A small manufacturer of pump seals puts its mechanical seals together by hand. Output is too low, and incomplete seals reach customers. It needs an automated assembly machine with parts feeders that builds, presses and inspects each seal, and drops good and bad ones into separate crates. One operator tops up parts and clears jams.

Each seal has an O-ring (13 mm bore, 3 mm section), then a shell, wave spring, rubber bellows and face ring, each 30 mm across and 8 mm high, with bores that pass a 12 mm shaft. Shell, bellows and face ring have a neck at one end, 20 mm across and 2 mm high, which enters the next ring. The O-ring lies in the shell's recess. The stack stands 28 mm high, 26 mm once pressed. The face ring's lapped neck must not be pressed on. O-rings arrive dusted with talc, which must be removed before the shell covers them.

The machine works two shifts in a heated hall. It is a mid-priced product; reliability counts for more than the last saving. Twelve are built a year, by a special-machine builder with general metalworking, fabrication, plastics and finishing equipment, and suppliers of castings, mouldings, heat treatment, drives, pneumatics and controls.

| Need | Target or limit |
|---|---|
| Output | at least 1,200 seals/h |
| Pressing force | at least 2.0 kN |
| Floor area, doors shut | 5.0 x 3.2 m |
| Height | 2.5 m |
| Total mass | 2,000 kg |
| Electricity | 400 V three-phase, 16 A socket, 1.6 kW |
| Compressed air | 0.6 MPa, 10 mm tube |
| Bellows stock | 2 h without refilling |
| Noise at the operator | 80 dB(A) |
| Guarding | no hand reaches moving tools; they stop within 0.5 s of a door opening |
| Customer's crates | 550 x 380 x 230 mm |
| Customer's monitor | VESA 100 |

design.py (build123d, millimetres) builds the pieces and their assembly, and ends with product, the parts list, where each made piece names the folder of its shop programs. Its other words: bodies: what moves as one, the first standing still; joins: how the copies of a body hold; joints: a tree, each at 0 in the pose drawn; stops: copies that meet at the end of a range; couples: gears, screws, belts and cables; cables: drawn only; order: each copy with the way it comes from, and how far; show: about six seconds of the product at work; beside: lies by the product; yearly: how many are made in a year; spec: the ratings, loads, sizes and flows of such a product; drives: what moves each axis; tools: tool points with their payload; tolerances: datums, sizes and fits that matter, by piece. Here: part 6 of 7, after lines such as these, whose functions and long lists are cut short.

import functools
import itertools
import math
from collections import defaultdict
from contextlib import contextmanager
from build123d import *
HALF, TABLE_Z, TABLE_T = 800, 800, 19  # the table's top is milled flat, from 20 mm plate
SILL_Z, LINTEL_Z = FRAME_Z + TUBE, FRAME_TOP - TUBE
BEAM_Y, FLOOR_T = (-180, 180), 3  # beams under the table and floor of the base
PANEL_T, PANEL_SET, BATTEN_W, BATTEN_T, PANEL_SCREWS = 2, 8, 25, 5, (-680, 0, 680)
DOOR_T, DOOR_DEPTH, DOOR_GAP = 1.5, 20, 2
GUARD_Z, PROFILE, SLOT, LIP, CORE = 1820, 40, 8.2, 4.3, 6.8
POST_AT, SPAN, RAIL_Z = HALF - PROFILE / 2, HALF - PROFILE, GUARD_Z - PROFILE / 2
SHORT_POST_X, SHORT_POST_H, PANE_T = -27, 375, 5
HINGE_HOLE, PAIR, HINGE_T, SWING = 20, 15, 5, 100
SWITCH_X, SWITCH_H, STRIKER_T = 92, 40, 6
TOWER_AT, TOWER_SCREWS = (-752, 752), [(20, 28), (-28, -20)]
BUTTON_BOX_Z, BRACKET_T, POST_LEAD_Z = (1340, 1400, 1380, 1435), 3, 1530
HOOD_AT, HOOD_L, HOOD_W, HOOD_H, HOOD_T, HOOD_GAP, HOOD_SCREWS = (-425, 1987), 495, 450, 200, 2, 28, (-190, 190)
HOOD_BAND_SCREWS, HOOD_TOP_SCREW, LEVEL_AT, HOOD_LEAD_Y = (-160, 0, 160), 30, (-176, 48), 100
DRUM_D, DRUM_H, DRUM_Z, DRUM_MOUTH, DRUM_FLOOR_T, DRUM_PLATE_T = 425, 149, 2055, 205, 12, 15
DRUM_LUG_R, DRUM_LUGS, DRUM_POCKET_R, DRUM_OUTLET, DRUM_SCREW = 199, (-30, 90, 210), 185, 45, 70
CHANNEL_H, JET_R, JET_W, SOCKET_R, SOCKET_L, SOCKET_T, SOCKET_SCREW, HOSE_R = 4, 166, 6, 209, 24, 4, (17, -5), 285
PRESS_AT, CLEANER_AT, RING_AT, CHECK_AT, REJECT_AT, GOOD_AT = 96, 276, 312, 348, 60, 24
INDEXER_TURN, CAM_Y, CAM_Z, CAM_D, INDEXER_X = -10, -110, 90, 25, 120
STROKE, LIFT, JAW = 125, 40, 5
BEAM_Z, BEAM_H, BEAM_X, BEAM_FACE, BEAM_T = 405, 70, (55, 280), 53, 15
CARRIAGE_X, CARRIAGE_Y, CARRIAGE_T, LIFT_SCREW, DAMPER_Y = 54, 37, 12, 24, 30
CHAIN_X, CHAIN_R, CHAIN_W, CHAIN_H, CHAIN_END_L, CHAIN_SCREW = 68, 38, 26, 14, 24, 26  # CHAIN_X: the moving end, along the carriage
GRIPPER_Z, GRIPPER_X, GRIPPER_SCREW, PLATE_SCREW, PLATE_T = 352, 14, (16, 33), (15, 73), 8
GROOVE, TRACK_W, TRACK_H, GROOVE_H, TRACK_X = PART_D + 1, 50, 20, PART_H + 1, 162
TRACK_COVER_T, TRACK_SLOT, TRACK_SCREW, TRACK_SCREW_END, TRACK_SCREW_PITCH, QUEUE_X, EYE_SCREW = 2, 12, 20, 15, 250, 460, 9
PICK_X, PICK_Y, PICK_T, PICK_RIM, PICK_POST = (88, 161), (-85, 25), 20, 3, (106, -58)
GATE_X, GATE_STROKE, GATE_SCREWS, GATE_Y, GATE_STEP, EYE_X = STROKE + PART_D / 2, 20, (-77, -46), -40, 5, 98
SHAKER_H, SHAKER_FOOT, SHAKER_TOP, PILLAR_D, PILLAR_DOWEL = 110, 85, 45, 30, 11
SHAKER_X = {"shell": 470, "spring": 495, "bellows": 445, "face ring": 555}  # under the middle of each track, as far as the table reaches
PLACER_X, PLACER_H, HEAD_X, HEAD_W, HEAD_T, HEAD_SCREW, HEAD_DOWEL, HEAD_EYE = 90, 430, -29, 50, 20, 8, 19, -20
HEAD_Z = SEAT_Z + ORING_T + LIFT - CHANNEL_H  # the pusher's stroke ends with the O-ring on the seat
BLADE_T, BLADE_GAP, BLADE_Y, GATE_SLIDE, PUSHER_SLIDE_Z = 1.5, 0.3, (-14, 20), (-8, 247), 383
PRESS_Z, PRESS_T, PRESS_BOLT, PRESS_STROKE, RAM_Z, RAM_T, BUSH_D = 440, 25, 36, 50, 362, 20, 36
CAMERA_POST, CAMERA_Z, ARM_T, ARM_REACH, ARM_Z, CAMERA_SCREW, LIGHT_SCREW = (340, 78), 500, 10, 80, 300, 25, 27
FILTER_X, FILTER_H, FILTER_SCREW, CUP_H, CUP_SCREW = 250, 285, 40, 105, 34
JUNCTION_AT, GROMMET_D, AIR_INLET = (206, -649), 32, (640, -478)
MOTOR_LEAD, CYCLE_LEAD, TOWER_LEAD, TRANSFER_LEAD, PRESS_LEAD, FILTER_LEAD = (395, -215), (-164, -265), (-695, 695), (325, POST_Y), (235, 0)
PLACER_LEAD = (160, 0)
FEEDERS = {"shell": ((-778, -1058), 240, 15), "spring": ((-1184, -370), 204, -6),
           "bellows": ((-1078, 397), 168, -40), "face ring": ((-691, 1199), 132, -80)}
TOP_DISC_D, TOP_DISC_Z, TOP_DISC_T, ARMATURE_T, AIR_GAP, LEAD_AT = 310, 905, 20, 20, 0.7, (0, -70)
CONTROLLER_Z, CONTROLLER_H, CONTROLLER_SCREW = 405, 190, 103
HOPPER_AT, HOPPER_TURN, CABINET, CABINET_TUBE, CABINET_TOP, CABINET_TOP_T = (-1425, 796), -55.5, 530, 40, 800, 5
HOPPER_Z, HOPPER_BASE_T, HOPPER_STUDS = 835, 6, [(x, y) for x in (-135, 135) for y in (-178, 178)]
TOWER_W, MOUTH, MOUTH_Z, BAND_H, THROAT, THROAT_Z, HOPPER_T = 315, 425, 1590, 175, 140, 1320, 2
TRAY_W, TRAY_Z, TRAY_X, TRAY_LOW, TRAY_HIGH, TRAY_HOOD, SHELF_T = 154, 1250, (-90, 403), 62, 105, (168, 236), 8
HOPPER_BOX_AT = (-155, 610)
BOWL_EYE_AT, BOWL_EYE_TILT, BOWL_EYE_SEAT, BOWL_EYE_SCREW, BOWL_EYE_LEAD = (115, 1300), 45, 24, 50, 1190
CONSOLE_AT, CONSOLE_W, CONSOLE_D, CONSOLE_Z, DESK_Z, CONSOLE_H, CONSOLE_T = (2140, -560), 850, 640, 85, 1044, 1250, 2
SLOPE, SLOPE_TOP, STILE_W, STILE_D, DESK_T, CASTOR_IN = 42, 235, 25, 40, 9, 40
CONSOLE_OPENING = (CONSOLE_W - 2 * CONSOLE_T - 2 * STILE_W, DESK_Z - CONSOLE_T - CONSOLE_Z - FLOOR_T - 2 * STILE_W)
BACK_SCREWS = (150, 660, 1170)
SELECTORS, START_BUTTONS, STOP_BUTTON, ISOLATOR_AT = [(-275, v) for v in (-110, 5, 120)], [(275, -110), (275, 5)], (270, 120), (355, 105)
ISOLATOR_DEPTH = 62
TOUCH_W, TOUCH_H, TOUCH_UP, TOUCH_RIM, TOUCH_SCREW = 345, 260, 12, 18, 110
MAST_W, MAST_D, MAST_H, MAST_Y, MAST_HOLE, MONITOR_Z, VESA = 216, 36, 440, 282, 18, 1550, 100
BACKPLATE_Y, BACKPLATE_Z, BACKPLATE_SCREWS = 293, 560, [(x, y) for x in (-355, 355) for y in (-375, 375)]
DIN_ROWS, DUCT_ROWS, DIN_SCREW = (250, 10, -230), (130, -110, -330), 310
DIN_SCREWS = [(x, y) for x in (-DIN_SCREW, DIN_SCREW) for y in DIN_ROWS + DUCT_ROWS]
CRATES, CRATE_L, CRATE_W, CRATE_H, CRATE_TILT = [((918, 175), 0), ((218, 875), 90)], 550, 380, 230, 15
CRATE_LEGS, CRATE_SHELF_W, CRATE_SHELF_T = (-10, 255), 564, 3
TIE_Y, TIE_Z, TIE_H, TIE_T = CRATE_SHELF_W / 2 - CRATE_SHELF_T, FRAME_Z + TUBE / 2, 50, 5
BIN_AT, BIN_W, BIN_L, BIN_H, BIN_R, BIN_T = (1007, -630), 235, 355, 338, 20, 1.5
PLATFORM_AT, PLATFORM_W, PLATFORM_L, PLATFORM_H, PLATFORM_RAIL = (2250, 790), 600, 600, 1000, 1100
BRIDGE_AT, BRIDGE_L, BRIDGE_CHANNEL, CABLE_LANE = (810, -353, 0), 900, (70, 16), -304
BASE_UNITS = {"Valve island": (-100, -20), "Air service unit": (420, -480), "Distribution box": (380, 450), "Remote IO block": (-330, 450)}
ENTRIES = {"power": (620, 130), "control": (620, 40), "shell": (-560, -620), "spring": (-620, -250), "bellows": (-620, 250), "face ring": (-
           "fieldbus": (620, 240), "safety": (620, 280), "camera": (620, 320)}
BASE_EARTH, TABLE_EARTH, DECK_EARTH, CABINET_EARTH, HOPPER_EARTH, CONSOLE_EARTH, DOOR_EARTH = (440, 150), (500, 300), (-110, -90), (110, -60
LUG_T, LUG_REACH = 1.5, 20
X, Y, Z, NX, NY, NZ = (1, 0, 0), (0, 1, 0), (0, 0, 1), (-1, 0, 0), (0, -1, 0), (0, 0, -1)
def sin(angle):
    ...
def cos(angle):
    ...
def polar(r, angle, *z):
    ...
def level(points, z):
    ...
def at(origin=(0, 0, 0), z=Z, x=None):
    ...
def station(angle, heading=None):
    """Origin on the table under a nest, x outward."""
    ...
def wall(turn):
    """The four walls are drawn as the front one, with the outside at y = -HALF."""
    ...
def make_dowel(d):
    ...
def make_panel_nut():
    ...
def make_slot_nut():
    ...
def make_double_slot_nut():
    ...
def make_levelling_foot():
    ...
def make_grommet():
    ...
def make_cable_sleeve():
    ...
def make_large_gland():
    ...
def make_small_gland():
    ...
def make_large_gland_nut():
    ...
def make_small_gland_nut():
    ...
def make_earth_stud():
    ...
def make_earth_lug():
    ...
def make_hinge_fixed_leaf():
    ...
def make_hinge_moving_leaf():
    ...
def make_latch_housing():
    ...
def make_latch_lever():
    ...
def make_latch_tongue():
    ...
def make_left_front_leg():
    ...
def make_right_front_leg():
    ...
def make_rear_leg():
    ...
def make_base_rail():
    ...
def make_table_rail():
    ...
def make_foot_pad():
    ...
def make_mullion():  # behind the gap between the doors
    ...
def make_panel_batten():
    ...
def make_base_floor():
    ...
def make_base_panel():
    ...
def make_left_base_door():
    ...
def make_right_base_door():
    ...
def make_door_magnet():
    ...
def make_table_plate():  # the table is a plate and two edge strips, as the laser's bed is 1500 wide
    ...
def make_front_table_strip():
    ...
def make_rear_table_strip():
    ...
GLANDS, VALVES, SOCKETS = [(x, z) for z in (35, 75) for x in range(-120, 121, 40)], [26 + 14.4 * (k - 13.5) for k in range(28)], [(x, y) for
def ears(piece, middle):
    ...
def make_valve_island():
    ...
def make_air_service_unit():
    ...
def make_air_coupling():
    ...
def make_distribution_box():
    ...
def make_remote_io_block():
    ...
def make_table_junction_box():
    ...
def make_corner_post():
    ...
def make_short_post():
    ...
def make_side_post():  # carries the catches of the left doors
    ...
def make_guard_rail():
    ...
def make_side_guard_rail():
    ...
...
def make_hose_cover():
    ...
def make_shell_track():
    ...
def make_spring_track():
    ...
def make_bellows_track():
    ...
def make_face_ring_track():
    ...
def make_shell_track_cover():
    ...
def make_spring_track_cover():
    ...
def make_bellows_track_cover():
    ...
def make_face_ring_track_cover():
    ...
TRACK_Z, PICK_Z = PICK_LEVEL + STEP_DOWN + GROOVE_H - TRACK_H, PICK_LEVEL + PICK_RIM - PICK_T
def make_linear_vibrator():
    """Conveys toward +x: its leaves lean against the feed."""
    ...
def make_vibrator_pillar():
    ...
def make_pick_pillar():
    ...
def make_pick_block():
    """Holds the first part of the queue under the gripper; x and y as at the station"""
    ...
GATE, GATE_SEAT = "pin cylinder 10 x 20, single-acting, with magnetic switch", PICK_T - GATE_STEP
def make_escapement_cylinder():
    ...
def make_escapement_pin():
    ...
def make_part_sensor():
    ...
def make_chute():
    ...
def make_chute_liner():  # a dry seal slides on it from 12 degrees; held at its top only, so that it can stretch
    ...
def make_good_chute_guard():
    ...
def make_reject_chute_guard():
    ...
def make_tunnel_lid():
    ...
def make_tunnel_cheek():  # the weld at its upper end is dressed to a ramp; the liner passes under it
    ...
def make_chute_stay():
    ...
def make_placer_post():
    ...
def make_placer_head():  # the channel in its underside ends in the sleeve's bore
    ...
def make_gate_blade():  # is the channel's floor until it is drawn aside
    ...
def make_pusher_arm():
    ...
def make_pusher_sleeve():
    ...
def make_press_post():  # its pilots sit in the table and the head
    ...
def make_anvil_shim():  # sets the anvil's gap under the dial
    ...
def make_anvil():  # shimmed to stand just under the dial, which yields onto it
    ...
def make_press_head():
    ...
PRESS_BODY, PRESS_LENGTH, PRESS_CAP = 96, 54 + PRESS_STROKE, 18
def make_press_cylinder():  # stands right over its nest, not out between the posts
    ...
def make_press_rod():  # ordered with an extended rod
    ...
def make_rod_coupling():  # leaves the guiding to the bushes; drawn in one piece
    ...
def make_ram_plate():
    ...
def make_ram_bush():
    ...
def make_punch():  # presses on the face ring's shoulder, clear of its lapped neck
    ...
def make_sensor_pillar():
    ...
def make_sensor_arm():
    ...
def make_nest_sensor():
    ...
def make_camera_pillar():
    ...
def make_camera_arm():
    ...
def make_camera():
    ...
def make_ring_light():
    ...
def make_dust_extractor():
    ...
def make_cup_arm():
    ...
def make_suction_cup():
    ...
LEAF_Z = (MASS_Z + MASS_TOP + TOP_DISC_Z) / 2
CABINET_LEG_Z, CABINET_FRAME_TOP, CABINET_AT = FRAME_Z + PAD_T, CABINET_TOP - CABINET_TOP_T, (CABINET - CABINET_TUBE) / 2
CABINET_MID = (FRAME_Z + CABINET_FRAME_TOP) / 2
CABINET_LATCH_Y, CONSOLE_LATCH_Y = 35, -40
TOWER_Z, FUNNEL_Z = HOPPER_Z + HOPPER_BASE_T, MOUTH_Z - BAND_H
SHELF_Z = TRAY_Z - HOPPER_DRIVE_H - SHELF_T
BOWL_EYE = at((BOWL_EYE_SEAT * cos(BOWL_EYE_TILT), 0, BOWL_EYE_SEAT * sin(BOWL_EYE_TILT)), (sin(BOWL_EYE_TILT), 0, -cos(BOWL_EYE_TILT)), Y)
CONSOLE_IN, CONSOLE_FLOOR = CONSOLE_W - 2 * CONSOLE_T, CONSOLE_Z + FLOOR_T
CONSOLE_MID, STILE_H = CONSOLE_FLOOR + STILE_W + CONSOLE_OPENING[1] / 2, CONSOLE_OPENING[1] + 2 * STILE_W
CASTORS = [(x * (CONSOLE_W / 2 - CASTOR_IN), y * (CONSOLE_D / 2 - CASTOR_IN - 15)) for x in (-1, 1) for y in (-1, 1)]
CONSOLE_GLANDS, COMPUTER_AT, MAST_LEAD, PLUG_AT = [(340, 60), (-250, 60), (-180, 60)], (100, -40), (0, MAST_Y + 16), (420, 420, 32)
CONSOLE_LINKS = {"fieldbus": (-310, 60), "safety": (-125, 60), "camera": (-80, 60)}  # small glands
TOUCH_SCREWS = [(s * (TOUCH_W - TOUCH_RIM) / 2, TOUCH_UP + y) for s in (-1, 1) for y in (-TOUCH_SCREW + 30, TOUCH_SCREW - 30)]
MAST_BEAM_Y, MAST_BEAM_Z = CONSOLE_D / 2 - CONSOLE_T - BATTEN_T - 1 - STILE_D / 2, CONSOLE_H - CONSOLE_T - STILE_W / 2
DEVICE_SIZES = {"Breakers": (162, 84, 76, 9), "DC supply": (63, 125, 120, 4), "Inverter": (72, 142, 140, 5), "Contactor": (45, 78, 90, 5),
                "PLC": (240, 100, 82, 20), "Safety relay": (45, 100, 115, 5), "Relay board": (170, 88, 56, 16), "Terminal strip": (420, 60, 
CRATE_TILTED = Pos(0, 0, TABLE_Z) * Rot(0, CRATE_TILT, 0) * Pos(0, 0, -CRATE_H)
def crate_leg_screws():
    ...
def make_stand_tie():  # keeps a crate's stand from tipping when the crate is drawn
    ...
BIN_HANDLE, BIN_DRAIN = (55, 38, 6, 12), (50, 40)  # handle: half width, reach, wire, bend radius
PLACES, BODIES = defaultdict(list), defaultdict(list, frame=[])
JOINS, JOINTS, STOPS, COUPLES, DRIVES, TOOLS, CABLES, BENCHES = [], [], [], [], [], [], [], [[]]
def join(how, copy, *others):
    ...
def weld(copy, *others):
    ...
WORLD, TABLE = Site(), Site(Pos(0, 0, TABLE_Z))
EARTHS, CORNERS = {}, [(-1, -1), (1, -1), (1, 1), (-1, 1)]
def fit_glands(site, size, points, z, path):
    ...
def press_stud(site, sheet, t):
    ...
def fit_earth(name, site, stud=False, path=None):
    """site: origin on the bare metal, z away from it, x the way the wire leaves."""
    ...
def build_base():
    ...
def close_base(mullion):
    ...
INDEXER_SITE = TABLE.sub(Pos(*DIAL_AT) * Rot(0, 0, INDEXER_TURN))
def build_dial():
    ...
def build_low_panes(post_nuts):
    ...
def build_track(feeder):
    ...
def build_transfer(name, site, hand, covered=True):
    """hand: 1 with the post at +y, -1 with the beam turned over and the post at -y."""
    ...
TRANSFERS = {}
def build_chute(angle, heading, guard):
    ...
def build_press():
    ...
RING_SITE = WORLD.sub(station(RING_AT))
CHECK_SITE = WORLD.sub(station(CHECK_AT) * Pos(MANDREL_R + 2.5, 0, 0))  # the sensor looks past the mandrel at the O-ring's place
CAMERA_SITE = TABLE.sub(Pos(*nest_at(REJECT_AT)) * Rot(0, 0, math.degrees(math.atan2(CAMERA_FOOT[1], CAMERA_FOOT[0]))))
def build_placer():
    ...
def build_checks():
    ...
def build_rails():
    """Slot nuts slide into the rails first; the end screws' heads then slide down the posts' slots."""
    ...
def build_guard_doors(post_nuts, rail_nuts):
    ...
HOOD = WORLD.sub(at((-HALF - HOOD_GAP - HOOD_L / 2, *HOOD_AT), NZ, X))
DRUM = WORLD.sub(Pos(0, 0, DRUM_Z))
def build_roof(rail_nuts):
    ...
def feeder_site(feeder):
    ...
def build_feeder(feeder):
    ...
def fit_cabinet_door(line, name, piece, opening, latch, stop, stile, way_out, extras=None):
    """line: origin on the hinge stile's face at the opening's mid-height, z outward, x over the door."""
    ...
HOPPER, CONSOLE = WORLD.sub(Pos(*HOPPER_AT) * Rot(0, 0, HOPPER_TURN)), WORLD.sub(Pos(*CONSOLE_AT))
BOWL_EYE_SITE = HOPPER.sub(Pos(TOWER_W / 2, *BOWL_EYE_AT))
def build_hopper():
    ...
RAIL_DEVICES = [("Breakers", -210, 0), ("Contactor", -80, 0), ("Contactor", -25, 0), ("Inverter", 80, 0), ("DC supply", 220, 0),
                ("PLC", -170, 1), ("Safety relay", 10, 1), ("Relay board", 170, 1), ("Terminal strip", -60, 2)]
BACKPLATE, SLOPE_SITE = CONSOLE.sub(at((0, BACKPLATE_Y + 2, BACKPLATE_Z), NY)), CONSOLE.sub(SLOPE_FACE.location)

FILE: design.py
def build_console():
    """Everything inside goes in through the open back, which comes last with the backplate on it."""
    site, front, back, out = CONSOLE, STILE_D / 2 - CONSOLE_D / 2, CONSOLE_D / 2 - CONSOLE_T, (0, CONSOLE_D, 0)
    under_slope = [(0, 0, -260), (0, 500 * cos(SLOPE), -500 * sin(SLOPE))]
    with site.group("console", NY, 300):
        floor = site.put("Console floor", (0, 0, CONSOLE_Z))
        site.clinch_nuts(5, level(ears("Vision computer", COMPUTER_AT), CONSOLE_Z), NZ, floor)
        earth = press_stud(site.sub(Pos(*CONSOLE_EARTH, CONSOLE_FLOOR)), floor, FLOOR_T)
        sides = [weld(site.put("Console side", at((x, 0, 0), X, Y), way, 20), floor) for x, way in ((-CONSOLE_W / 2, NX), (CONSOLE_IN / 2, X))]
        stiles = [weld(site.put(piece, (s * (CONSOLE_IN - STILE_W) / 2, front, CONSOLE_FLOOR), NY, 50), floor, side) for piece, s, side in zip(("Console hinge stile", "Console stile"), (-1, 1), sides)]
        for rail in site.put_all("Console rail", [at((-CONSOLE_OPENING[0] / 2, front, CONSOLE_MID + s * (STILE_H - STILE_W) / 2), X, Z) for s in (-1, 1)], NY, 50):
            weld(rail, *stiles)
        stop = weld(site.put("Door stop", (CONSOLE_OPENING[0] / 2 - 8, DOOR_DEPTH + 8.05 - CONSOLE_D / 2, CONSOLE_MID + 120), NY, 50), stiles[1])
        for batten, side in zip(site.put_all("Console batten", [at((s * (CONSOLE_IN - BATTEN_W) / 2, back, 0), NY) for s in (-1, 1)], Y, 20), sides):
            weld(batten, side)
        beam = weld(site.put("Mast beam", at((-CONSOLE_IN / 2, MAST_BEAM_Y, MAST_BEAM_Z), X, Z)), *sides)
        top = weld(site.put("Console top", way=Z, travel=240), beam, *sides)
        mast = weld(site.put("Monitor mast", (0, MAST_Y, CONSOLE_H)), top)
        weld(site.put("Mast cap", (0, MAST_Y, CONSOLE_H + MAST_H)), mast)
        site.put_all("Castor", [Pos(x, y) * Rot(0, 0, 180 * (y > 0)) for x, y in CASTORS], NZ, 25)
        site.nuts(10, level(CASTORS, CONSOLE_FLOOR), travel=25)
        fit_glands(site, "Large", CONSOLE_GLANDS, CONSOLE_FLOOR, [(0, 0, 20), out])
        fit_glands(site, "Small", list(CONSOLE_LINKS.values()), CONSOLE_FLOOR, [(0, 0, 20), out])
        fit_earth("console", earth, stud=True, path=[(0, 0, 30), out])
        join("press", site.put("Mast grommet", (*MAST_LEAD, CONSOLE_H), path=[(0, 0, 10), out]), top, beam)
        join("press", site.put("Mast grommet", at((*MAST_LEAD, MAST_BEAM_Z - STILE_W / 2), NZ), path=[(0, 0, -10), out]), beam)
        join("glue", site.put("Desk", (0, 0, DESK_Z), Z, 30), top)
        join("glue", *SLOPE_SITE.unit([("Touch panel", Pos(0, TOUCH_UP)), ("Touch screen", Pos(0, TOUCH_UP))], Z, 60))
        SLOPE_SITE.buttons(4, 10, level(TOUCH_SCREWS, -CONSOLE_T), NZ, under_slope)
        for piece, points in (("Selector switch", SELECTORS), ("Start button", START_BUTTONS), ("Stop button", [STOP_BUTTON])):
            SLOPE_SITE.put_all(piece, level(points, 0), Z, 50)
            SLOPE_SITE.put_all("Panel nut", level(points, -CONSOLE_T - 5), path=under_slope)
        SLOPE_SITE.put("Main switch", (*ISOLATOR_AT, 0), Z, 50)
        SLOPE_SITE.put("Main switch block", (*ISOLATOR_AT, 0), path=under_slope)
        screen = site.sub(at((0, MAST_Y, MONITOR_Z), NY))
        join("glue", *screen.unit([("Monitor", Location()), ("Monitor screen", Location())], Z, 30))
        screen.buttons(4, 10, [(x, y, -CONSOLE_T) for x in (-VESA / 2, VESA / 2) for y in (-VESA / 2, VESA / 2)], NZ)
        site.put("Vision computer", (*COMPUTER_AT, CONSOLE_FLOOR), path=[(0, 0, 10), out])
        site.screws(5, 10, level(ears("Vision computer", COMPUTER_AT), CONSOLE_FLOOR + 4), path=[(0, 0, 120), out])
        fit_cabinet_door(site.sub(at((-CONSOLE_OPENING[0] / 2, -CONSOLE_D / 2, CONSOLE_MID), NY, X)), "console door", "Console door", CONSOLE_OPENING,
                         (CONSOLE_LATCH_Y, ("Latch housing", "Latch lever"), 0), stop, stiles[0], (0, 0, -CONSOLE_D))
        with site.group("console back", Y, 220):
            rear = site.put("Console back", at((0, CONSOLE_D / 2, 0), NY))
            for spacer in site.put_all("Backplate spacer", [at((x, back, BACKPLATE_Z + z), NY) for x, z in BACKPLATE_SCREWS], NY, 20):
                weld(spacer, rear)
            with BACKPLATE.group("backplate"):
                BACKPLATE.clinch_nuts(4, level(DIN_SCREWS, 0), NZ, BACKPLATE.put("Backplate"))
            BACKPLATE.screws(6, 12, level(BACKPLATE_SCREWS, 2))
            rails = BACKPLATE.put_all("DIN rail", [(0, y, 2) for y in DIN_ROWS], Z, 20)
            BACKPLATE.put_all("Wiring duct", [(0, y, 2) for y in DUCT_ROWS], Z, 20)
            BACKPLATE.buttons(4, 6, [(x, y, 2 + t) for rows, t in ((DIN_ROWS, 1), (DUCT_ROWS, 1.5)) for y in rows for x in (-DIN_SCREW, DIN_SCREW)])
            for piece, x, row in RAIL_DEVICES:
                join("snap", BACKPLATE.put(piece, (x, DIN_ROWS[row], 2), Z, 20), rails[row])
        site.buttons(5, 8, [(s * (CONSOLE_IN - BATTEN_W) / 2, CONSOLE_D / 2, z) for s in (-1, 1) for z in BACK_SCREWS], Y)
    site.put("Mains plug", at(PLUG_AT, X), Z, 80)


def build_crates():
    for k, (place, turn) in enumerate(CRATES):
        site = WORLD.sub(Pos(*place) * Rot(0, 0, turn))
        with site.group(f"crate stand {k + 1}", X, 400):
            shelf = site.put("Crate shelf", CRATE_TILTED)
            for side in (-1, 1):
                y = side * TIE_Y
                for piece, (x, z) in zip(("Long crate leg", "Short crate leg"), crate_leg_screws()):
                    with site.group(f"{piece.lower()} {k + 1} {side}", NZ, 120):
                        site.put(piece, (x, y - side * PROFILE / 2, 0))
                        site.put("Double slot nut", at((x, y, z), (0, side, 0)), Z, 60)
                        if piece == "Long crate leg":
                            site.put("Double slot nut", at((x, y, TIE_Z), (0, side, 0)), NZ, TIE_Z + 40)
                    site.buttons(5, 12, [(x, y + CRATE_SHELF_T * side, z + dz) for dz in (-PAIR, PAIR)], (0, side, 0))
            tilted = site.sub(CRATE_TILTED)
            join("rests", tilted.put("Crate", (CRATE_W / 2 + 1, 0, 0), Z, 80), shelf)
        for side in (-1, 1):
            site.buttons(5, 16, [(CRATE_LEGS[0], side * (TIE_Y + TIE_T), TIE_Z + dz) for dz in (-PAIR, PAIR)], (0, side, 0))
    site = WORLD.sub(Pos(*BIN_AT))
    with site.group("floor bin", X, 200):
        floor = site.put("Bin plate")
        halves = [weld(site.put(piece, Pos(0, 0, 2) * Rot(0, 0, turn)), floor) for piece, turn in (("Bin front", 0), ("Bin back", 180))]
        weld(*halves)
        for half, out in zip(halves, (NY, Y)):
            weld(site.put("Bin handle", at(Vector(out) * (BIN_L / 2) + Vector(0, 0, BIN_H - 45), out), out, 20), half)
        weld(site.put("Drain plug", at((BIN_DRAIN[0], -BIN_L / 2, BIN_DRAIN[1] + 2), NY), NY, 20), halves[0])
        with site.group("bin lid", Z, 30):
            lid = site.put("Bin plate", (0, 0, BIN_H))
            weld(site.put("Bin handle", at((BIN_W / 2 - 45, 0, BIN_H + 2), Z, Y), Z, 20), lid)
        join("rests", lid, *halves)
    site = WORLD.sub(Pos(*PLATFORM_AT))
    platform = site.put("Filling platform", way=X, travel=200)
    join("rests", site.put("Scoop", (0, 350, PLATFORM_H)), platform)
    WORLD.put("Floor cover", BRIDGE_AT)


def build_machine():
    mullion = build_base()
    build_dial()
    post_nuts = WORLD.step(Z, GUARD_Z - TABLE_Z)
    build_low_panes(post_nuts)
    tracks = {feeder: build_track(feeder) for feeder in FEEDERS}
    build_press()
    for angle, (_, heading), guard in zip((GOOD_AT, REJECT_AT), CRATES, ("Good chute guard", "Reject chute guard")):
        build_chute(angle, heading, guard)
    for feeder, site in tracks.items():
        build_transfer(feeder, site, 1)
    build_transfer("reject", WORLD.sub(station(REJECT_AT)), -1)
    build_transfer("good", WORLD.sub(station(GOOD_AT)), 1, covered=False)
    build_placer()
    build_checks()
    rail_nuts = build_rails()
    close_base(mullion)
    build_guard_doors(post_nuts, rail_nuts)
    build_roof(rail_nuts)
    for feeder in FEEDERS:
        build_feeder(feeder)
    build_hopper()
    build_crates()
    build_console()


build_machine()


# ------------------------------------------------------------------ cables and hoses
POWER, SIGNAL, AIR, EARTH, BEND = "#8a8c8e rubber", "#3a3c40 rubber", "#4f8fd0 plastic", "#8fb62e rubber", 4.5  # BEND: radius over diameter
LAYERS = itertools.cycle(range(470, 690, 11))  # heights at which leads cross under the table


def lay(d, finish, corners):
    """A cable along straight runs, with round bends between them."""
    ways = [b - a for (_, a), (_, b) in zip(corners, corners[1:])]
    room = [way.length * (1 if k in (0, len(ways) - 1) else 0.5) - 0.1 for k, way in enumerate(ways)]
    stops = [(*corners[0], ways[0])]
    for k, (body, corner) in enumerate(corners[1:-1]):
        before, after = ways[k].normalized(), ways[k + 1].normalized()
        cut = min(max(BEND * d * math.tan(math.radians(before.get_angle(after)) / 2), d), room[k], room[k + 1])
        stops += [(body, corner - before * cut, before), (body, corner + after * cut, after)]
    stops.append((*corners[-1], ways[-1]))
    CABLES.append({"d": d, "finish": finish, "through": [[body, [round(v, 2) for v in point], [round(v, 4) for v in way.normalized()]] for body, point, way in stops]})


def base_unit(piece):
    return WORLD.sub(Pos(*BASE_UNITS[piece], SILL_Z + FLOOR_T))


VALVE_PORTS = iter([[base_unit("Valve island").run((x, y, 68)) for y in (-20, 20)] for x in VALVES])  # the two ports of each valve
INPUTS = iter([base_unit("Remote IO block").run((x, y, 46)) for x, y in SOCKETS])
OUTLETS = iter([base_unit("Distribution box").run((x, -120, z), (x, -190 - z, z)) for x, z in GLANDS])


def under_table(source, corners):
    """From a unit in the base, up and across to the corners."""
    z, a, b = next(LAYERS), source[-1][1], corners[0][1]
    return source + WORLD.run((a.X, a.Y, z), (b.X, b.Y, z)) + corners


def through_floor(entry, z):
    """Down through a gland in the base's floor."""
    return WORLD.run((*ENTRIES[entry], z))


def to_console(entry, gland, d, end):
    """From the base's floor along the ground, side by side under the floor cover, and up through a gland to a terminal in the console."""
    x, y = gland
    lane = CABLE_LANE + x / 4
    return through_floor(entry, d / 2) + WORLD.run((720, lane, d / 2), (CONSOLE_AT[0] + x, lane, d / 2)) + CONSOLE.run((x, y, d / 2)) + end


def from_console(link, d, end):
    return to_console(link, CONSOLE_LINKS[link], d, CONSOLE.run((*CONSOLE_LINKS[link], 220)) + end[::-1])[::-1]


BREAKERS, FIRST, SECOND, INVERTER, SUPPLY, PLC, SAFETY, RELAYS, STRIP = range(len(RAIL_DEVICES))
COMPUTER = CONSOLE.sub(Pos(*COMPUTER_AT, CONSOLE_FLOOR))


def terminal(device, pole, row=1, reach=185):
    """Out of the upper (1) or lower (-1) terminals of a device on the backplate."""
    piece, x, rail = RAIL_DEVICES[device]
    w, h, depth, poles = DEVICE_SIZES[piece]
    x, y = x + w * ((pole + 0.5) / poles - 0.5), DIN_ROWS[rail] + row * (h / 2 - 9)
    return BACKPLATE.run((x, y, depth - 16), (x, y, reach))


def wire_transfer(name, site, hand):
    def side(*points, body="frame"):
        return site.on(body).run(*[(x, hand * y, z) for x, y, z in points])

    def rising(r, angle, z):
        return side(tuple(Vector(*TRANSFER_LEAD, z) + Vector(polar(r, angle, 0))))

    slide, lift, top, end = f"{name} slide", f"{name} lift", BEAM_Z + 70, BEAM_X[1] + CARRIAGE_T
    for port, angle, x in zip(next(VALVE_PORTS), (324, 0), (end + 10, end + STROKE + 55)):
        lay(6, AIR, under_table(port, rising(9.5, angle, top) + side((x, 0, top), (x, 0, BEAM_Z + 14))))
    lay(4, SIGNAL, under_table(next(INPUTS), rising(9.5, 36, top - 30) + side((end + 70, 0, top - 30), (end + 70, 0, BEAM_Z + 11))))
    low, high, tow = CHAIN_Z + CHAIN_H / 2, CHAIN_TOP - CHAIN_H / 2, CARRIAGE_X + CHAIN_X + STROKE
    bend, head = CARRIAGE_X + CHAIN_X - CHAIN_END_L / 2 - CHAIN_R - 10, STROKE + LIFT_BACK[1] - 9
    for y in (CHAIN_Y - 7, CHAIN_Y + 7):  # the energy chain is drawn as its two side bands, without their links
        lay(12, SIGNAL, side((CHAIN_FIXED_X - CHAIN_END_L / 2, y, low), (bend, y, low), (bend, y, high)) + side((tow - CHAIN_END_L / 2, y, high), body=slide))
    to_lift = [side((tow + 42, y, top), (head, y, top), (head, y, BEAM_Z + 45), body=slide) for y in (8, 0, -8)]
    to_gripper = [side((tow + 42, y, top - 5), (STROKE + dx, y, top - 5), body=slide) + side((STROKE + dx, y, BEAM_Z - 10), (STROKE + dx, -25, BEAM_Z - 10), body=lift) for dx, y in ((5, -48), (-5, -54))]
    sources = [next(INPUTS), *next(VALVE_PORTS), *next(VALVE_PORTS)]
    for k, (source, spot, last) in enumerate(zip(sources, ((3.5, 0), (3.5, 240), (9.5, 216), (9.5, 252), (9.5, 288)), to_lift + to_gripper)):
        y = CHAIN_Y + 8 - 4 * k
        chain = side((CHAIN_FIXED_X + 60, y, low), (bend, y, low), (bend, y, high)) + side((tow + 42, y, high), body=slide)
        lay(4, AIR if k else SIGNAL, under_table(source, rising(*spot, low) + chain + last))
    lay(4, SIGNAL, side((head, -25, BEAM_Z - 20), (head, -60, BEAM_Z - 20), body=slide) + side((STROKE, -60, GRIPPER_Z + 15), (STROKE, -25, GRIPPER_Z + 15), body=lift))
    if name in FEEDERS:
        coil, eye, gate, queue = TRACK_Z - SHAKER_H + 64, PICK_Z + PICK_T + 6, PICK_Z + GATE_SEAT + 8, TRACK_Z + TRACK_H + TRACK_COVER_T + 6
        lay(6, POWER, under_table(next(OUTLETS), rising(9.5, 72, coil) + side((SHAKER_X[name], 87, coil), (SHAKER_X[name], 22, coil))))
        lay(4, SIGNAL, under_table(next(INPUTS), rising(9.5, 180, eye) + side((270, 45, eye), (EYE_X, 45, eye), (EYE_X, 15, eye))))
        lay(4, SIGNAL, under_table(next(INPUTS), rising(9.5, 108, queue) + side((QUEUE_X, 87, queue), (QUEUE_X, TRACK_SCREW - EYE_SCREW + 15, queue))))
        for finish, source, spot, y in ((AIR, next(VALVE_PORTS)[0], (9.5, 144), -60), (SIGNAL, next(INPUTS), (3.5, 120), -70)):
            lay(4, finish, under_table(source, rising(*spot, 200) + side((270, 45, 200), (270, y, 200), (270, y, gate), (GATE_X + 13, y, gate))))


def wire_placer():
    site, x = RING_SITE, PLACER_X - 11
    spots = iter([tuple(Vector(PLACER_LEAD) + Vector(polar(8, a)))[:2] for a in range(0, 360, 45)])
    to_gate = [[(PLACER_LEAD[0], 70, z), (x, 70, z), (x, GATE_SLIDE[0] + 45, z)] for z in (GATE_SLIDE[1] + dz for dz in (-10, 0, 10))]
    to_pusher = [[(x, y, PLACER_H + 40), (x, y, PUSHER_SLIDE_Z + 45)] for y in (-10, 0, 10)]
    for routes in (to_gate, to_pusher):
        for source, finish, route in zip((*next(VALVE_PORTS), next(INPUTS)), (AIR, AIR, SIGNAL), routes):
            lay(4, finish, under_table(source, site.run((*next(spots), route[0][2]), *route)))
    eye = HEAD_Z + HEAD_T + 6
    lay(4, SIGNAL, under_table(next(INPUTS), site.run((*next(spots), eye), (PLACER_X + 40, 60, eye), (HEAD_EYE, 60, eye), (HEAD_EYE, 15, eye))))
    lay(4, AIR, under_table(next(VALVE_PORTS)[0], site.run((*next(spots), 700)) + DRUM.run((*JET_LEAD, -320), (*JET_LEAD, -16))))
    # The O-rings run flat down this profile hose, 20 x 4 inside.
    z, ring = DRUM_FLOOR_T - CHANNEL_H / 2, HEAD_Z + CHANNEL_H / 2
    drum = DRUM.run(polar(SOCKET_R + SOCKET_L, DRUM_OUTLET, z), polar(HOSE_R, DRUM_OUTLET, z), polar(HOSE_R, DRUM_OUTLET, -330))
    lay(8, "clear", drum + site.run((-120, 0, ring + 200), (-120, 0, ring), (HEAD_X - SOCKET_L, 0, ring)))


def wire_stations():
    for name, (site, hand) in TRANSFERS.items():
        wire_transfer(name, site, hand)
    wire_placer()
    press, cleaner = (WORLD.sub(station(angle)) for angle in (PRESS_AT, CLEANER_AT))
    x, barrel = PRESS_LEAD[0], PRESS_Z + PRESS_T
    for port, dx, z in zip(next(VALVE_PORTS), (-7, 7), (barrel + 9, barrel + 96)):
        lay(8, AIR, under_table(port, press.run((x + dx, -2, z), (PRESS_BODY / 2, -2, z))))
    lay(4, SIGNAL, under_table(next(INPUTS), press.run((x, -9, barrel + 55), (PRESS_BODY / 2, -9, barrel + 55))))
    pictures = from_console("camera", 6, COMPUTER.run((-20, 90, 35), (-20, 130, 35), (-20, 130, 132)))
    for source, dx in ((next(INPUTS), -4), (pictures, 4)):  # supply and trigger; Ethernet to the computer
        over = CAMERA_Z + 150 + dx
        lay(6, SIGNAL, under_table(source, press.run((x + dx, 8, over)) + CAMERA_SITE.run((dx, 0, over), (dx, 0, CAMERA_Z + ARM_T + 80))))
    lay(5, SIGNAL, CAMERA_SITE.run((-15, 0, CAMERA_Z + 70), (-62, 0, CAMERA_Z + 70), (-62, 0, CAMERA_Z - 10), (-35, 0, CAMERA_Z - 10)))
    (x, y), service = FILTER_LEAD, base_unit("Air service unit")
    lay(8, AIR, under_table(next(VALVE_PORTS)[0], cleaner.run((x - 6, y - 5, 120), (x - 6, 60, 120))))
    safety_link = from_console("safety", 8, terminal(SAFETY, 1, -1, 215))
    for d, source, (dx, dy), gland in ((8, next(INPUTS), (6, -5), -20), (8, safety_link, (5, 6), 0), (4, service.run((65, 0, 216)), (-6, 6), 20)):  # the last from the dump valve
        box = JUNCTION_AT[0] + gland, JUNCTION_AT[1]
        lay(d, SIGNAL, under_table(source, cleaner.run((x + dx, y + dy, 130)) + TABLE.run((*box, 130), (*box, 70))))
    mouth = FILTER_H + ARM_T + CUP_H + 20
    lay(42, "#3f63b0 plastic", cleaner.run((0, 0, mouth), (0, 0, mouth + 135), (FILTER_X + 15, 0, mouth + 135), (FILTER_X + 15, 0, FILTER_H + 20)))  # suction hose
    x, y = MOTOR_LEAD
    lay(10, POWER, under_table(next(OUTLETS), INDEXER_SITE.run((x - 6, y, CAM_Z + 71), (x - 6, CAM_Y, CAM_Z + 71), (INDEXER_X + 215, CAM_Y, CAM_Z + 71))))
    lay(4, SIGNAL, under_table(next(INPUTS), INDEXER_SITE.run((x + 7, y, ARM_Z + 90)) + CHECK_SITE.run((0, 0, ARM_Z + 90), (0, 0, ARM_Z + ARM_T + 45))))
    lay(4, SIGNAL, under_table(next(INPUTS), INDEXER_SITE.run((*CYCLE_LEAD, CAM_Z), (CYCLE_X, CYCLE_Y - BRACKET_T - 28, CAM_Z))))
    lay(10, AIR, WORLD.run(*[(*AIR_INLET, SILL_Z + z) for z in (20, FLOOR_T + 150)]) + service.run((95, 2, 150)))
    valves = base_unit("Valve island")
    lay(10, AIR, service.run((-95, 2, 150), (-170, 2, 150), (-170, 2, 20)) + valves.run((350, 0, 20), (230, 0, 20)))
    lay(6, SIGNAL, under_table(next(INPUTS), valves.run((-205, 0, 80))))
    lay(4, SIGNAL, under_table(next(INPUTS), service.run((-65, 0, 216))))  # pressure switch


def wire_guard():
    """Door switches and stop buttons lie in one two-channel chain, which the safety link carries on from the junction box."""
    z, inner, end = GUARD_Z - PROFILE - 10, SPAN - 15, SWITCH_X + 50
    for turn, box_z in zip((0, 90, 180, 270), BUTTON_BOX_Z):
        side = WORLD.sub(wall(turn))
        lay(5, SIGNAL, side.run((50 - SWITCH_X, -775, z), (SWITCH_X - 50, -775, z)))
        lay(5, SIGNAL, side.run((end, -775, z), (inner - 30, -775, z), (775, 30 - inner, z), (775, -end, z)))
        lay(4, SIGNAL, side.run((827, -819, box_z + 62.5), (827, -819, POST_LEAD_Z), (POST_AT, -850, POST_LEAD_Z), (POST_AT, -735, POST_LEAD_Z), (POST_AT, -735, z - 14), (POST_AT, -end, z - 14)))

    def to_junction(offset):
        x, y = inner - offset, offset - inner
        return WORLD.run((x, y, z - 22), (x, y, TABLE_Z + 12), (JUNCTION_AT[0] + 150, JUNCTION_AT[1] + 25 + offset, TABLE_Z + 12), (JUNCTION_AT[0] + 42.5, JUNCTION_AT[1] + 25 + offset, TABLE_Z + 12))

    lay(5, SIGNAL, WORLD.run((end, -765, z - 22), (end + 100, -765, z - 22)) + to_junction(0))
    hole = DRUM_COLUMN_Z + 60
    lay(4, SIGNAL, WORLD.run((0, 0, DRUM_Z - 115), (0, 0, hole), (*DRUM_LEAD, hole), (*DRUM_LEAD, z - 22), (60, 0, z - 22), (inner - 8, 0, z - 22)) + to_junction(8))
    x, y, lead_z = HOOD_LEAD
    sensor = HOOD.run((LEVEL_AT[0], LEVEL_AT[1] + 25, 25), (LEVEL_AT[0], HOOD_LEAD_Y, 25), (HOOD_L / 2 - 40, HOOD_LEAD_Y, 25), (HOOD_L / 2 - 40, HOOD_LEAD_Y, HOOD_AT[1] - lead_z))
    lay(4, SIGNAL, sensor + WORLD.run((x, y, lead_z), (x, y, z - 22), (x, -inner - 8, z - 22)) + to_junction(-8))
    lay(5, SIGNAL, under_table(next(INPUTS), WORLD.run((*TOWER_LEAD, TABLE_Z + 40), (*TOWER_AT, TABLE_Z + 100), (*TOWER_AT, GUARD_Z + PANE_T + 30))))


def wire_feeders():
    drops = {"shell": (-560, -880), "spring": (-850, -250), "bellows": (-860, 330), "face ring": (-620, 880)}
    for feeder, drop in drops.items():
        site, low = feeder_site(feeder), CONTROLLER_Z - CONTROLLER_H / 2
        outside = WORLD.run((*drop, 40), (*drop, low - 45)) + site.run((0, -125, low - 45), (0, -125, low))
        lay(8, POWER, under_table(next(OUTLETS), through_floor(feeder, 40) + outside))
        lay(6, POWER, site.run((*LEAD_AT, low + CONTROLLER_H), (*LEAD_AT, LEAF_Z + 15), (0, -39, LEAF_Z + 15)))
    door, (x, z), front = HOPPER.on("hopper door"), HOPPER_BOX_AT, -CABINET / 2

    def from_controller(dz):
        return door.run((x, front, z + dz), (x, front + 60, z + dz), (170, front + 60, z + dz)) + HOPPER.run((170, -80, z + dz))

    lay(5, POWER, under_table(next(OUTLETS), through_floor("hopper", 2.5) + WORLD.run((-900, 700, 2.5), (-1120, 850, 2.5)) + HOPPER.run((170, -80, 2.5)) + from_controller(-3)[::-1]))
    coil = SHELF_Z + SHELF_T + 64
    lay(5, POWER, from_controller(3) + HOPPER.run((0, 0, z + 3), (0, 0, HOPPER_Z + 120), (-140, -90, HOPPER_Z + 200), (-140, -90, coil), (0, -90, coil), (0, -45, coil)))
    y, wall_x = BOWL_EYE_AT[0], TOWER_W / 2
    inside = HOPPER.run((0, 7, z + 9), (0, 7, HOPPER_Z + 120), (138, y, HOPPER_Z + 200), (138, y, BOWL_EYE_LEAD), (wall_x + 40, y, BOWL_EYE_LEAD), (wall_x + 40, y + 55, BOWL_EYE_LEAD + 40))
    lay(4, SIGNAL, from_controller(9) + inside + BOWL_EYE_SITE.sub(BOWL_EYE).run((55, 0, 30), (25, 0, 30)))


def lug(name):
    return EARTHS[name].run((LUG_REACH, 0, 3), (LUG_REACH + 25, 0, 3))


def wire_earths():
    """Metal that carries a mains unit has an earth wire and a stud of its own; each mains cable has an earth core too."""
    box = base_unit("Distribution box")
    lay(4, EARTH, lug("base") + box.run((80, -160, 35), (80, -120, 35)))
    lay(4, EARTH, lug("table") + WORLD.run((TABLE_EARTH[0] + 70, TABLE_EARTH[1], 400)) + box.run((120, -170, 75), (120, -120, 75)))
    for feeder in FEEDERS:
        top = CONTROLLER_Z + CONTROLLER_H / 2
        lay(4, EARTH, lug(feeder) + feeder_site(feeder).run((-25, DECK_EARTH[1], top + 50), (-25, DECK_EARTH[1], top)))
    door, (x, z), front = HOPPER.on("hopper door"), HOPPER_BOX_AT, -CABINET / 2
    source = lambda dx: door.run((x + dx, front, z), (x + dx, front + 40, z))
    lay(4, EARTH, source(-8) + door.run((x - 8, front + 40, z - 36), (-60, front + 40, z - 60), (100, front + 40, CABINET_MID - 90)) + lug("hopper door")[::-1])
    lay(4, EARTH, source(8) + door.run((170, front + 40, z + 30)) + HOPPER.run((150, -110, z + 60), (20, -110, z + 120)) + lug("cabinet")[::-1])
    lay(4, EARTH, lug("cabinet")[:1] + HOPPER.run((40, -60, CABINET_FRAME_TOP - 3), (7, 0, CABINET_TOP - 60), (7, 0, TOWER_Z + 40)) + lug("hopper")[::-1])
    lay(4, EARTH, lug("console") + CONSOLE.run((40, 150, 200)) + terminal(STRIP, 34, -1)[::-1])
    inside = CONSOLE.on("console door")
    lay(4, EARTH, lug("console door") + inside.run((-300, -270, CONSOLE_MID + 90)) + CONSOLE.run((-340, -180, CONSOLE_MID - 100), (-300, 20, 400)) + terminal(STRIP, 0, 1)[::-1])


def wire_console():
    def behind(place, dx=0, depth=44):
        return SLOPE_SITE.run((place[0] + dx, place[1], -depth), (place[0] + dx, place[1], -depth - 76))

    (x, y), (px, py, pz) = CONSOLE_GLANDS[0], PLUG_AT
    lay(12, POWER, CONSOLE.run(PLUG_AT, (x, py, pz), (x, y, 6), (x, y, 900)) + behind(ISOLATOR_AT, 12, ISOLATOR_DEPTH)[::-1])
    lay(8, POWER, behind(ISOLATOR_AT, -12, ISOLATOR_DEPTH) + CONSOLE.run((300, 120, 1000)) + terminal(BREAKERS, 1, reach=235)[::-1])
    motor = [((BREAKERS, 3, -1), (FIRST, 1, 1)), ((FIRST, 1, -1), (SECOND, 1, 1)), ((SECOND, 1, -1), (INVERTER, 0, 1)), ((INVERTER, 2, -1), (STRIP, 36, 1))]
    feeders = [((BREAKERS, 6, -1), (FIRST, 2, 1)), ((FIRST, 2, -1), (SECOND, 2, 1)), ((SECOND, 2, -1), (RELAYS, 0, 1)), ((RELAYS, 4, -1), (STRIP, 39, 1))]
    for start, end in [*motor, *feeders, ((BREAKERS, 8, 1), (SUPPLY, 0, 1))]:
        lay(6, POWER, terminal(*start) + terminal(*end)[::-1])
    supplies = [((SUPPLY, 0, -1), (PLC, 19, 1)), ((SUPPLY, 1, -1), (SAFETY, 3, 1)), ((SUPPLY, 2, -1), (STRIP, 28, 1))]
    stops = [((SAFETY, 0, 1), (FIRST, 4, -1)), ((SAFETY, 1, 1), (SECOND, 4, -1)), ((SAFETY, 2, 1), (INVERTER, 4, -1)), ((SAFETY, 4, 1), (PLC, 18, 1))]
    mirror_contacts = [((SAFETY, 0, -1), (FIRST, 0, 1)), ((FIRST, 0, -1), (SECOND, 0, 1)), ((SECOND, 0, -1), (SAFETY, 2, -1))]
    commands = [((PLC, 16, 1), (INVERTER, 0, -1)), ((PLC, 19, -1), (RELAYS, 0, -1))]
    for start, end in supplies + stops + mirror_contacts + commands:
        lay(4, SIGNAL, terminal(*start, reach=165) + terminal(*end, reach=165)[::-1])
    for pole, place in enumerate([*SELECTORS, (0, TOUCH_UP), *START_BUTTONS]):
        lay(4, SIGNAL, behind(place) + CONSOLE.run((place[0], 60, 960)) + terminal(PLC, 2 * pole, reach=240)[::-1])
    lay(4, SIGNAL, behind(STOP_BUTTON) + CONSOLE.run((STOP_BUTTON[0], 40, 960)) + terminal(SAFETY, 4, -1, 260)[::-1])
    lay(6, SIGNAL, COMPUTER.run((-60, 90, 35), (-60, 150, 35)) + terminal(STRIP, 30, -1)[::-1])
    lay(6, SIGNAL, COMPUTER.run((20, 90, 35), (20, 140, 35), (20, 140, 300)) + terminal(PLC, 12, -1, 200)[::-1])  # Ethernet: the verdict on each seal
    lead_z = MONITOR_Z - 90
    lay(3, SIGNAL, COMPUTER.run((-100, 90, 35), (-100, 130, 35), (-100, 130, 950)) + CONSOLE.run((*MAST_LEAD, 1120), (*MAST_LEAD, lead_z), (0, MAST_Y, lead_z)))
    # The links lie on the floor between console and base
    for gland, pole, entry, d, source in ((CONSOLE_GLANDS[1], 2, "power", 14, next(OUTLETS)), (CONSOLE_GLANDS[2], 9, "control", 12, next(INPUTS))):
        lay(d, POWER, under_table(source, to_console(entry, gland, d, CONSOLE.run((*gland, BACKPLATE_Z + DIN_ROWS[2] - 21)) + terminal(STRIP, pole, -1)[:1])))
    lay(7, SIGNAL, under_table(next(INPUTS), from_console("fieldbus", 7, terminal(PLC, 1, -1, 215))[::-1]))


wire_stations()
wire_guard()
wire_feeders()
wire_console()
wire_earths()

if __name__ == "__main__":
    assembly = Compound(children=[
        *[place * make_left_front_leg() for place in PLACES["Left front leg"]],  # Left front leg
        *[place * make_right_front_leg() for place in PLACES["Right front leg"]],  # Right front leg
        *[place * make_rear_leg() for place in PLACES["Rear leg"]],  # Rear leg
        *[place * make_base_rail() for place in PLACES["Base rail"]],  # Base rail
        *[place * make_base_floor() for place in PLACES["Base floor"]],  # Base floor
        *[place * make_earth_stud() for place in PLACES["Earth stud"]],  # Earth stud
        *[place * make_table_rail() for place in PLACES["Table rail"]],  # Table rail
        *[place * make_foot_pad() for place in PLACES["Foot pad"]],  # Foot pad
        *[place * make_mullion() for place in PLACES["Mullion"]],  # Mullion
        *[place * make_panel_batten() for place in PLACES["Panel batten"]],  # Panel batten
        *[place * make_stand_tie() for place in PLACES["Stand tie"]],  # Stand tie
        *[place * make_levelling_foot() for place in PLACES["Levelling foot"]],  # Levelling foot
        *[place * make_valve_island() for place in PLACES["Valve island"]],  # Valve island
        *[place * make_air_service_unit() for place in PLACES["Air service unit"]],  # Air service unit
        *[place * make_distribution_box() for place in PLACES["Distribution box"]],  # Distribution box
        *[place * make_remote_io_block() for place in PLACES["Remote IO block"]],  # Remote IO block
        *[place * make_air_coupling() for place in PLACES["Air coupling"]],  # Air coupling
        *[place * make_panel_nut() for place in PLACES["Panel nut"]],  # Panel nut
        *[place * make_large_gland() for place in PLACES["Large gland"]],  # Large gland
        *[place * make_large_gland_nut() for place in PLACES["Large gland nut"]],  # Large gland nut
        *[place * make_small_gland() for place in PLACES["Small gland"]],  # Small gland
        *[place * make_small_gland_nut() for place in PLACES["Small gland nut"]],  # Small gland nut
        *[place * make_earth_lug() for place in PLACES["Earth lug"]],  # Earth lug
        *[place * make_table_plate() for place in PLACES["Table plate"]],  # Table plate
        *[place * make_side_post() for place in PLACES["Side post"]],  # Side post
        *[place * make_front_table_strip() for place in PLACES["Front table strip"]],  # Front table strip
        *[place * make_corner_post() for place in PLACES["Corner post"]],  # Corner post
        *[place * make_short_post() for place in PLACES["Short post"]],  # Short post
        *[place * make_rear_table_strip() for place in PLACES["Rear table strip"]],  # Rear table strip
        *[place * make_dowel(8) for place in PLACES["Dowel"]],  # Dowel
        *[place * make_indexer_housing() for place in PLACES["Indexer housing"]],  # Indexer housing
        *[place * make_indexer_turret() for place in PLACES["Indexer turret"]],  # Indexer turret
        *[place * make_camshaft() for place in PLACES["Camshaft"]],  # Camshaft
        *[place * make_turret_bearing() for place in PLACES["Turret bearing"]],  # Turret bearing
        *[place * make_cam_bearing() for place in PLACES["Cam bearing"]],  # Cam bearing
        *[place * make_gearmotor() for place in PLACES["Gearmotor"]],  # Gearmotor
        *[place * make_gearmotor_output() for place in PLACES["Gearmotor output"]],  # Gearmotor output
        *[place * make_cycle_cam() for place in PLACES["Cycle cam"]],  # Cycle cam
        *[place * make_cycle_switch_bracket() for place in PLACES["Cycle switch bracket"]],  # Cycle switch bracket
        *[place * make_cycle_switch() for place in PLACES["Cycle switch"]],  # Cycle switch
        *[place * make_switch_nut() for place in PLACES["Switch nut"]],  # Switch nut
        *[place * make_anvil_shim() for place in PLACES["Anvil shim"]],  # Anvil shim
        *[place * make_anvil() for place in PLACES["Anvil"]],  # Anvil
        *[place * make_dial() for place in PLACES["Dial"]],  # Dial
        *[place * make_nest() for place in PLACES["Nest"]],  # Nest
        *[place * make_nest_collar() for place in PLACES["Nest collar"]],  # Nest collar
        *[place * make_centre_disc() for place in PLACES["Centre disc"]],  # Centre disc
        *[place * make_grommet() for place in PLACES["Grommet"]],  # Grommet
        *[place * make_front_low_pane() for place in PLACES["Front low pane"]],  # Front low pane
        *[place * make_port_plate() for place in PLACES["Port plate"]],  # Port plate
        *[place * make_slot_nut() for place in PLACES["Slot nut"]],  # Slot nut
        *[place * make_catch_plate() for place in PLACES["Catch plate"]],  # Catch plate
        *[place * make_rear_low_pane() for place in PLACES["Rear low pane"]],  # Rear low pane
        *[place * make_left_low_pane() for place in PLACES["Left low pane"]],  # Left low pane
        *[place * make_side_catch_plate() for place in PLACES["Side catch plate"]],  # Side catch plate
        *[place * make_vibrator_pillar() for place in PLACES["Vibrator pillar"]],  # Vibrator pillar
        *[place * make_dowel(4) for place in PLACES["Small dowel"]],  # Small dowel
        *[place * make_pick_pillar() for place in PLACES["Pick pillar"]],  # Pick pillar
        *[place * make_linear_vibrator() for place in PLACES["Linear vibrator"]],  # Linear vibrator
        *[place * make_shell_track() for place in PLACES["Shell track"]],  # Shell track
        *[place * make_shell_track_cover() for place in PLACES["Shell track cover"]],  # Shell track cover
        *[place * make_part_sensor() for place in PLACES["Part sensor"]],  # Part sensor
        *[place * make_pick_block() for place in PLACES["Pick block"]],  # Pick block
        *[place * make_escapement_cylinder() for place in PLACES["Escapement cylinder"]],  # Escapement cylinder
        *[place * make_escapement_pin() for place in PLACES["Escapement pin"]],  # Escapement pin
        *[place * make_spring_track() for place in PLACES["Spring track"]],  # Spring track
        *[place * make_spring_track_cover() for place in PLACES["Spring track cover"]],  # Spring track cover
        *[place * make_bellows_track() for place in PLACES["Bellows track"]],  # Bellows track
        *[place * make_bellows_track_cover() for place in PLACES["Bellows track cover"]],  # Bellows track cover
        *[place * make_face_ring_track() for place in PLACES["Face ring track"]],  # Face ring track
        *[place * make_face_ring_track_cover() for place in PLACES["Face ring track cover"]],  # Face ring track cover
        *[place * make_press_post() for place in PLACES["Press post"]],  # Press post
        *[place * make_press_head() for place in PLACES["Press head"]],  # Press head
        *[place * make_press_cylinder() for place in PLACES["Press cylinder"]],  # Press cylinder
        *[place * make_press_rod() for place in PLACES["Press rod"]],  # Press rod
        *[place * make_rod_coupling() for place in PLACES["Rod coupling"]],  # Rod coupling
        *[place * make_ram_plate() for place in PLACES["Ram plate"]],  # Ram plate
        *[place * make_ram_bush() for place in PLACES["Ram bush"]],  # Ram bush
        *[place * make_punch() for place in PLACES["Punch"]],  # Punch
        *[place * make_chute() for place in PLACES["Chute"]],  # Chute
        *[place * make_chute_stay() for place in PLACES["Chute stay"]],  # Chute stay
        *[place * make_good_chute_guard() for place in PLACES["Good chute guard"]],  # Good chute guard
        *[place * make_tunnel_lid() for place in PLACES["Tunnel lid"]],  # Tunnel lid
        *[place * make_tunnel_cheek() for place in PLACES["Tunnel cheek"]],  # Tunnel cheek
        *[place * make_chute_liner() for place in PLACES["Chute liner"]],  # Chute liner
        *[place * make_reject_chute_guard() for place in PLACES["Reject chute guard"]],  # Reject chute guard
        *[place * make_transfer_post() for place in PLACES["Transfer post"]],  # Transfer post
        *[place * make_dowel(6) for place in PLACES["Long dowel"]],  # Long dowel
        *[place * make_transfer_foot() for place in PLACES["Transfer foot"]],  # Transfer foot
        *[place * make_transfer_beam() for place in PLACES["Transfer beam"]],  # Transfer beam
        *[place * make_guide_rail() for place in PLACES["Guide rail"]],  # Guide rail
        *[place * make_guide_block() for place in PLACES["Guide block"]],  # Guide block
        *[place * make_carriage() for place in PLACES["Carriage"]],  # Carriage
        *[place * make_chain_end() for place in PLACES["Chain end"]],  # Chain end
        *[place * make_chain_bracket() for place in PLACES["Chain bracket"]],  # Chain bracket
        *[place * make_lift_body() for place in PLACES["Lift body"]],  # Lift body
        *[place * make_lift_table() for place in PLACES["Lift table"]],  # Lift table
        *[place * make_gripper_plate() for place in PLACES["Gripper plate"]],  # Gripper plate
        *[place * make_gripper_body() for place in PLACES["Gripper body"]],  # Gripper body
        *[place * make_gripper_jaw() for place in PLACES["Gripper jaw"]],  # Gripper jaw
        *[place * make_finger() for place in PLACES["Finger"]],  # Finger
        *[place * make_cylinder_bracket() for place in PLACES["Cylinder bracket"]],  # Cylinder bracket
        *[place * make_slide_cylinder() for place in PLACES["Slide cylinder"]],  # Slide cylinder
        *[place * make_slide_rod() for place in PLACES["Slide rod"]],  # Slide rod
        *[place * make_shock_absorber() for place in PLACES["Shock absorber"]],  # Shock absorber
        *[place * make_hose_cover() for place in PLACES["Hose cover"]],  # Hose cover
        *[place * make_long_finger() for place in PLACES["Long finger"]],  # Long finger
        *[place * make_placer_post() for place in PLACES["Placer post"]],  # Placer post
        *[place * make_placer_head() for place in PLACES["Placer head"]],  # Placer head
        *[place * make_gate_blade() for place in PLACES["Gate blade"]],  # Gate blade
        *[place * make_pusher_arm() for place in PLACES["Pusher arm"]],  # Pusher arm
        *[place * make_pusher_sleeve() for place in PLACES["Pusher sleeve"]],  # Pusher sleeve
        *[place * make_hose_socket() for place in PLACES["Hose socket"]],  # Hose socket
        *[place * make_sensor_pillar() for place in PLACES["Sensor pillar"]],  # Sensor pillar
        *[place * make_sensor_arm() for place in PLACES["Sensor arm"]],  # Sensor arm
        *[place * make_nest_sensor() for place in PLACES["Nest sensor"]],  # Nest sensor
        *[place * make_camera_pillar() for place in PLACES["Camera pillar"]],  # Camera pillar
        *[place * make_camera_arm() for place in PLACES["Camera arm"]],  # Camera arm
        *[place * make_ring_light() for place in PLACES["Ring light"]],  # Ring light
        *[place * make_camera() for place in PLACES["Camera"]],  # Camera
        *[place * make_dust_extractor() for place in PLACES["Dust extractor"]],  # Dust extractor
        *[place * make_cup_arm() for place in PLACES["Cup arm"]],  # Cup arm
        *[place * make_suction_cup() for place in PLACES["Suction cup"]],  # Suction cup
        *[place * make_table_junction_box() for place in PLACES["Table junction box"]],  # Table junction box
        *[place * make_guard_rail() for place in PLACES["Guard rail"]],  # Guard rail
        *[place * make_side_guard_rail() for place in PLACES["Side guard rail"]],  # Side guard rail
        *[place * make_door_magnet() for place in PLACES["Door magnet"]],  # Door magnet
        *[place * make_left_base_door() for place in PLACES["Left base door"]],  # Left base door
        *[place * make_hinge_fixed_leaf() for place in PLACES["Hinge fixed leaf"]],  # Hinge fixed leaf
        *[place * make_hinge_moving_leaf() for place in PLACES["Hinge moving leaf"]],  # Hinge moving leaf
        *[place * make_right_base_door() for place in PLACES["Right base door"]],  # Right base door
        *[place * make_latch_housing() for place in PLACES["Latch housing"]],  # Latch housing
        *[place * make_latch_lever() for place in PLACES["Latch lever"]],  # Latch lever
        *[place * make_latch_tongue() for place in PLACES["Latch tongue"]],  # Latch tongue
        *[place * make_base_panel() for place in PLACES["Base panel"]],  # Base panel
        *[place * make_double_slot_nut() for place in PLACES["Double slot nut"]],  # Double slot nut
        *[place * make_door_switch() for place in PLACES["Door switch"]],  # Door switch
        *[place * make_door_catch() for place in PLACES["Door catch"]],  # Door catch
        *[place * make_short_door() for place in PLACES["Short door"]],  # Short door
        *[place * make_door_pull() for place in PLACES["Door pull"]],  # Door pull
        *[place * make_switch_striker() for place in PLACES["Switch striker"]],  # Switch striker
        *[place * make_catch_striker() for place in PLACES["Catch striker"]],  # Catch striker
        *[place * make_short_door_rib() for place in PLACES["Short door rib"]],  # Short door rib
        *[place * make_long_door() for place in PLACES["Long door"]],  # Long door
        *[place * make_long_door_rib() for place in PLACES["Long door rib"]],  # Long door rib
        *[place * make_good_chute_door() for place in PLACES["Good chute door"]],  # Good chute door
        *[place * make_reject_chute_door() for place in PLACES["Reject chute door"]],  # Reject chute door
        *[place * make_side_door() for place in PLACES["Side door"]],  # Side door
        *[place * make_side_door_rib() for place in PLACES["Side door rib"]],  # Side door rib
        *[place * make_button_box_bracket() for place in PLACES["Button box bracket"]],  # Button box bracket
        *[place * make_cable_sleeve() for place in PLACES["Cable sleeve"]],  # Cable sleeve
        *[place * make_button_box() for place in PLACES["Button box"]],  # Button box
        *[place * make_box_start_button() for place in PLACES["Box start button"]],  # Box start button
        *[place * make_box_stop_button() for place in PLACES["Box stop button"]],  # Box stop button
        *[place * make_front_roof_pane() for place in PLACES["Front roof pane"]],  # Front roof pane
        *[place * make_rear_roof_pane() for place in PLACES["Rear roof pane"]],  # Rear roof pane
        *[place * make_tower_light_foot() for place in PLACES["Tower light foot"]],  # Tower light foot
        *[place * make_green_lens() for place in PLACES["Green lens"]],  # Green lens
        *[place * make_amber_lens() for place in PLACES["Amber lens"]],  # Amber lens
        *[place * make_red_lens() for place in PLACES["Red lens"]],  # Red lens
        *[place * make_tower_light_cap() for place in PLACES["Tower light cap"]],  # Tower light cap
        *[place * make_drum_floor() for place in PLACES["Drum floor"]],  # Drum floor
        *[place * make_drum_shell() for place in PLACES["Drum shell"]],  # Drum shell
        *[place * make_drum_lug() for place in PLACES["Drum lug"]],  # Drum lug
        *[place * make_drum_motor() for place in PLACES["Drum motor"]],  # Drum motor
        *[place * make_drum_motor_shaft() for place in PLACES["Drum motor shaft"]],  # Drum motor shaft
        *[place * make_slide_pad() for place in PLACES["Slide pad"]],  # Slide pad
        *[place * make_air_jet() for place in PLACES["Air jet"]],  # Air jet
        *[place * make_drum_column() for place in PLACES["Drum column"]],  # Drum column
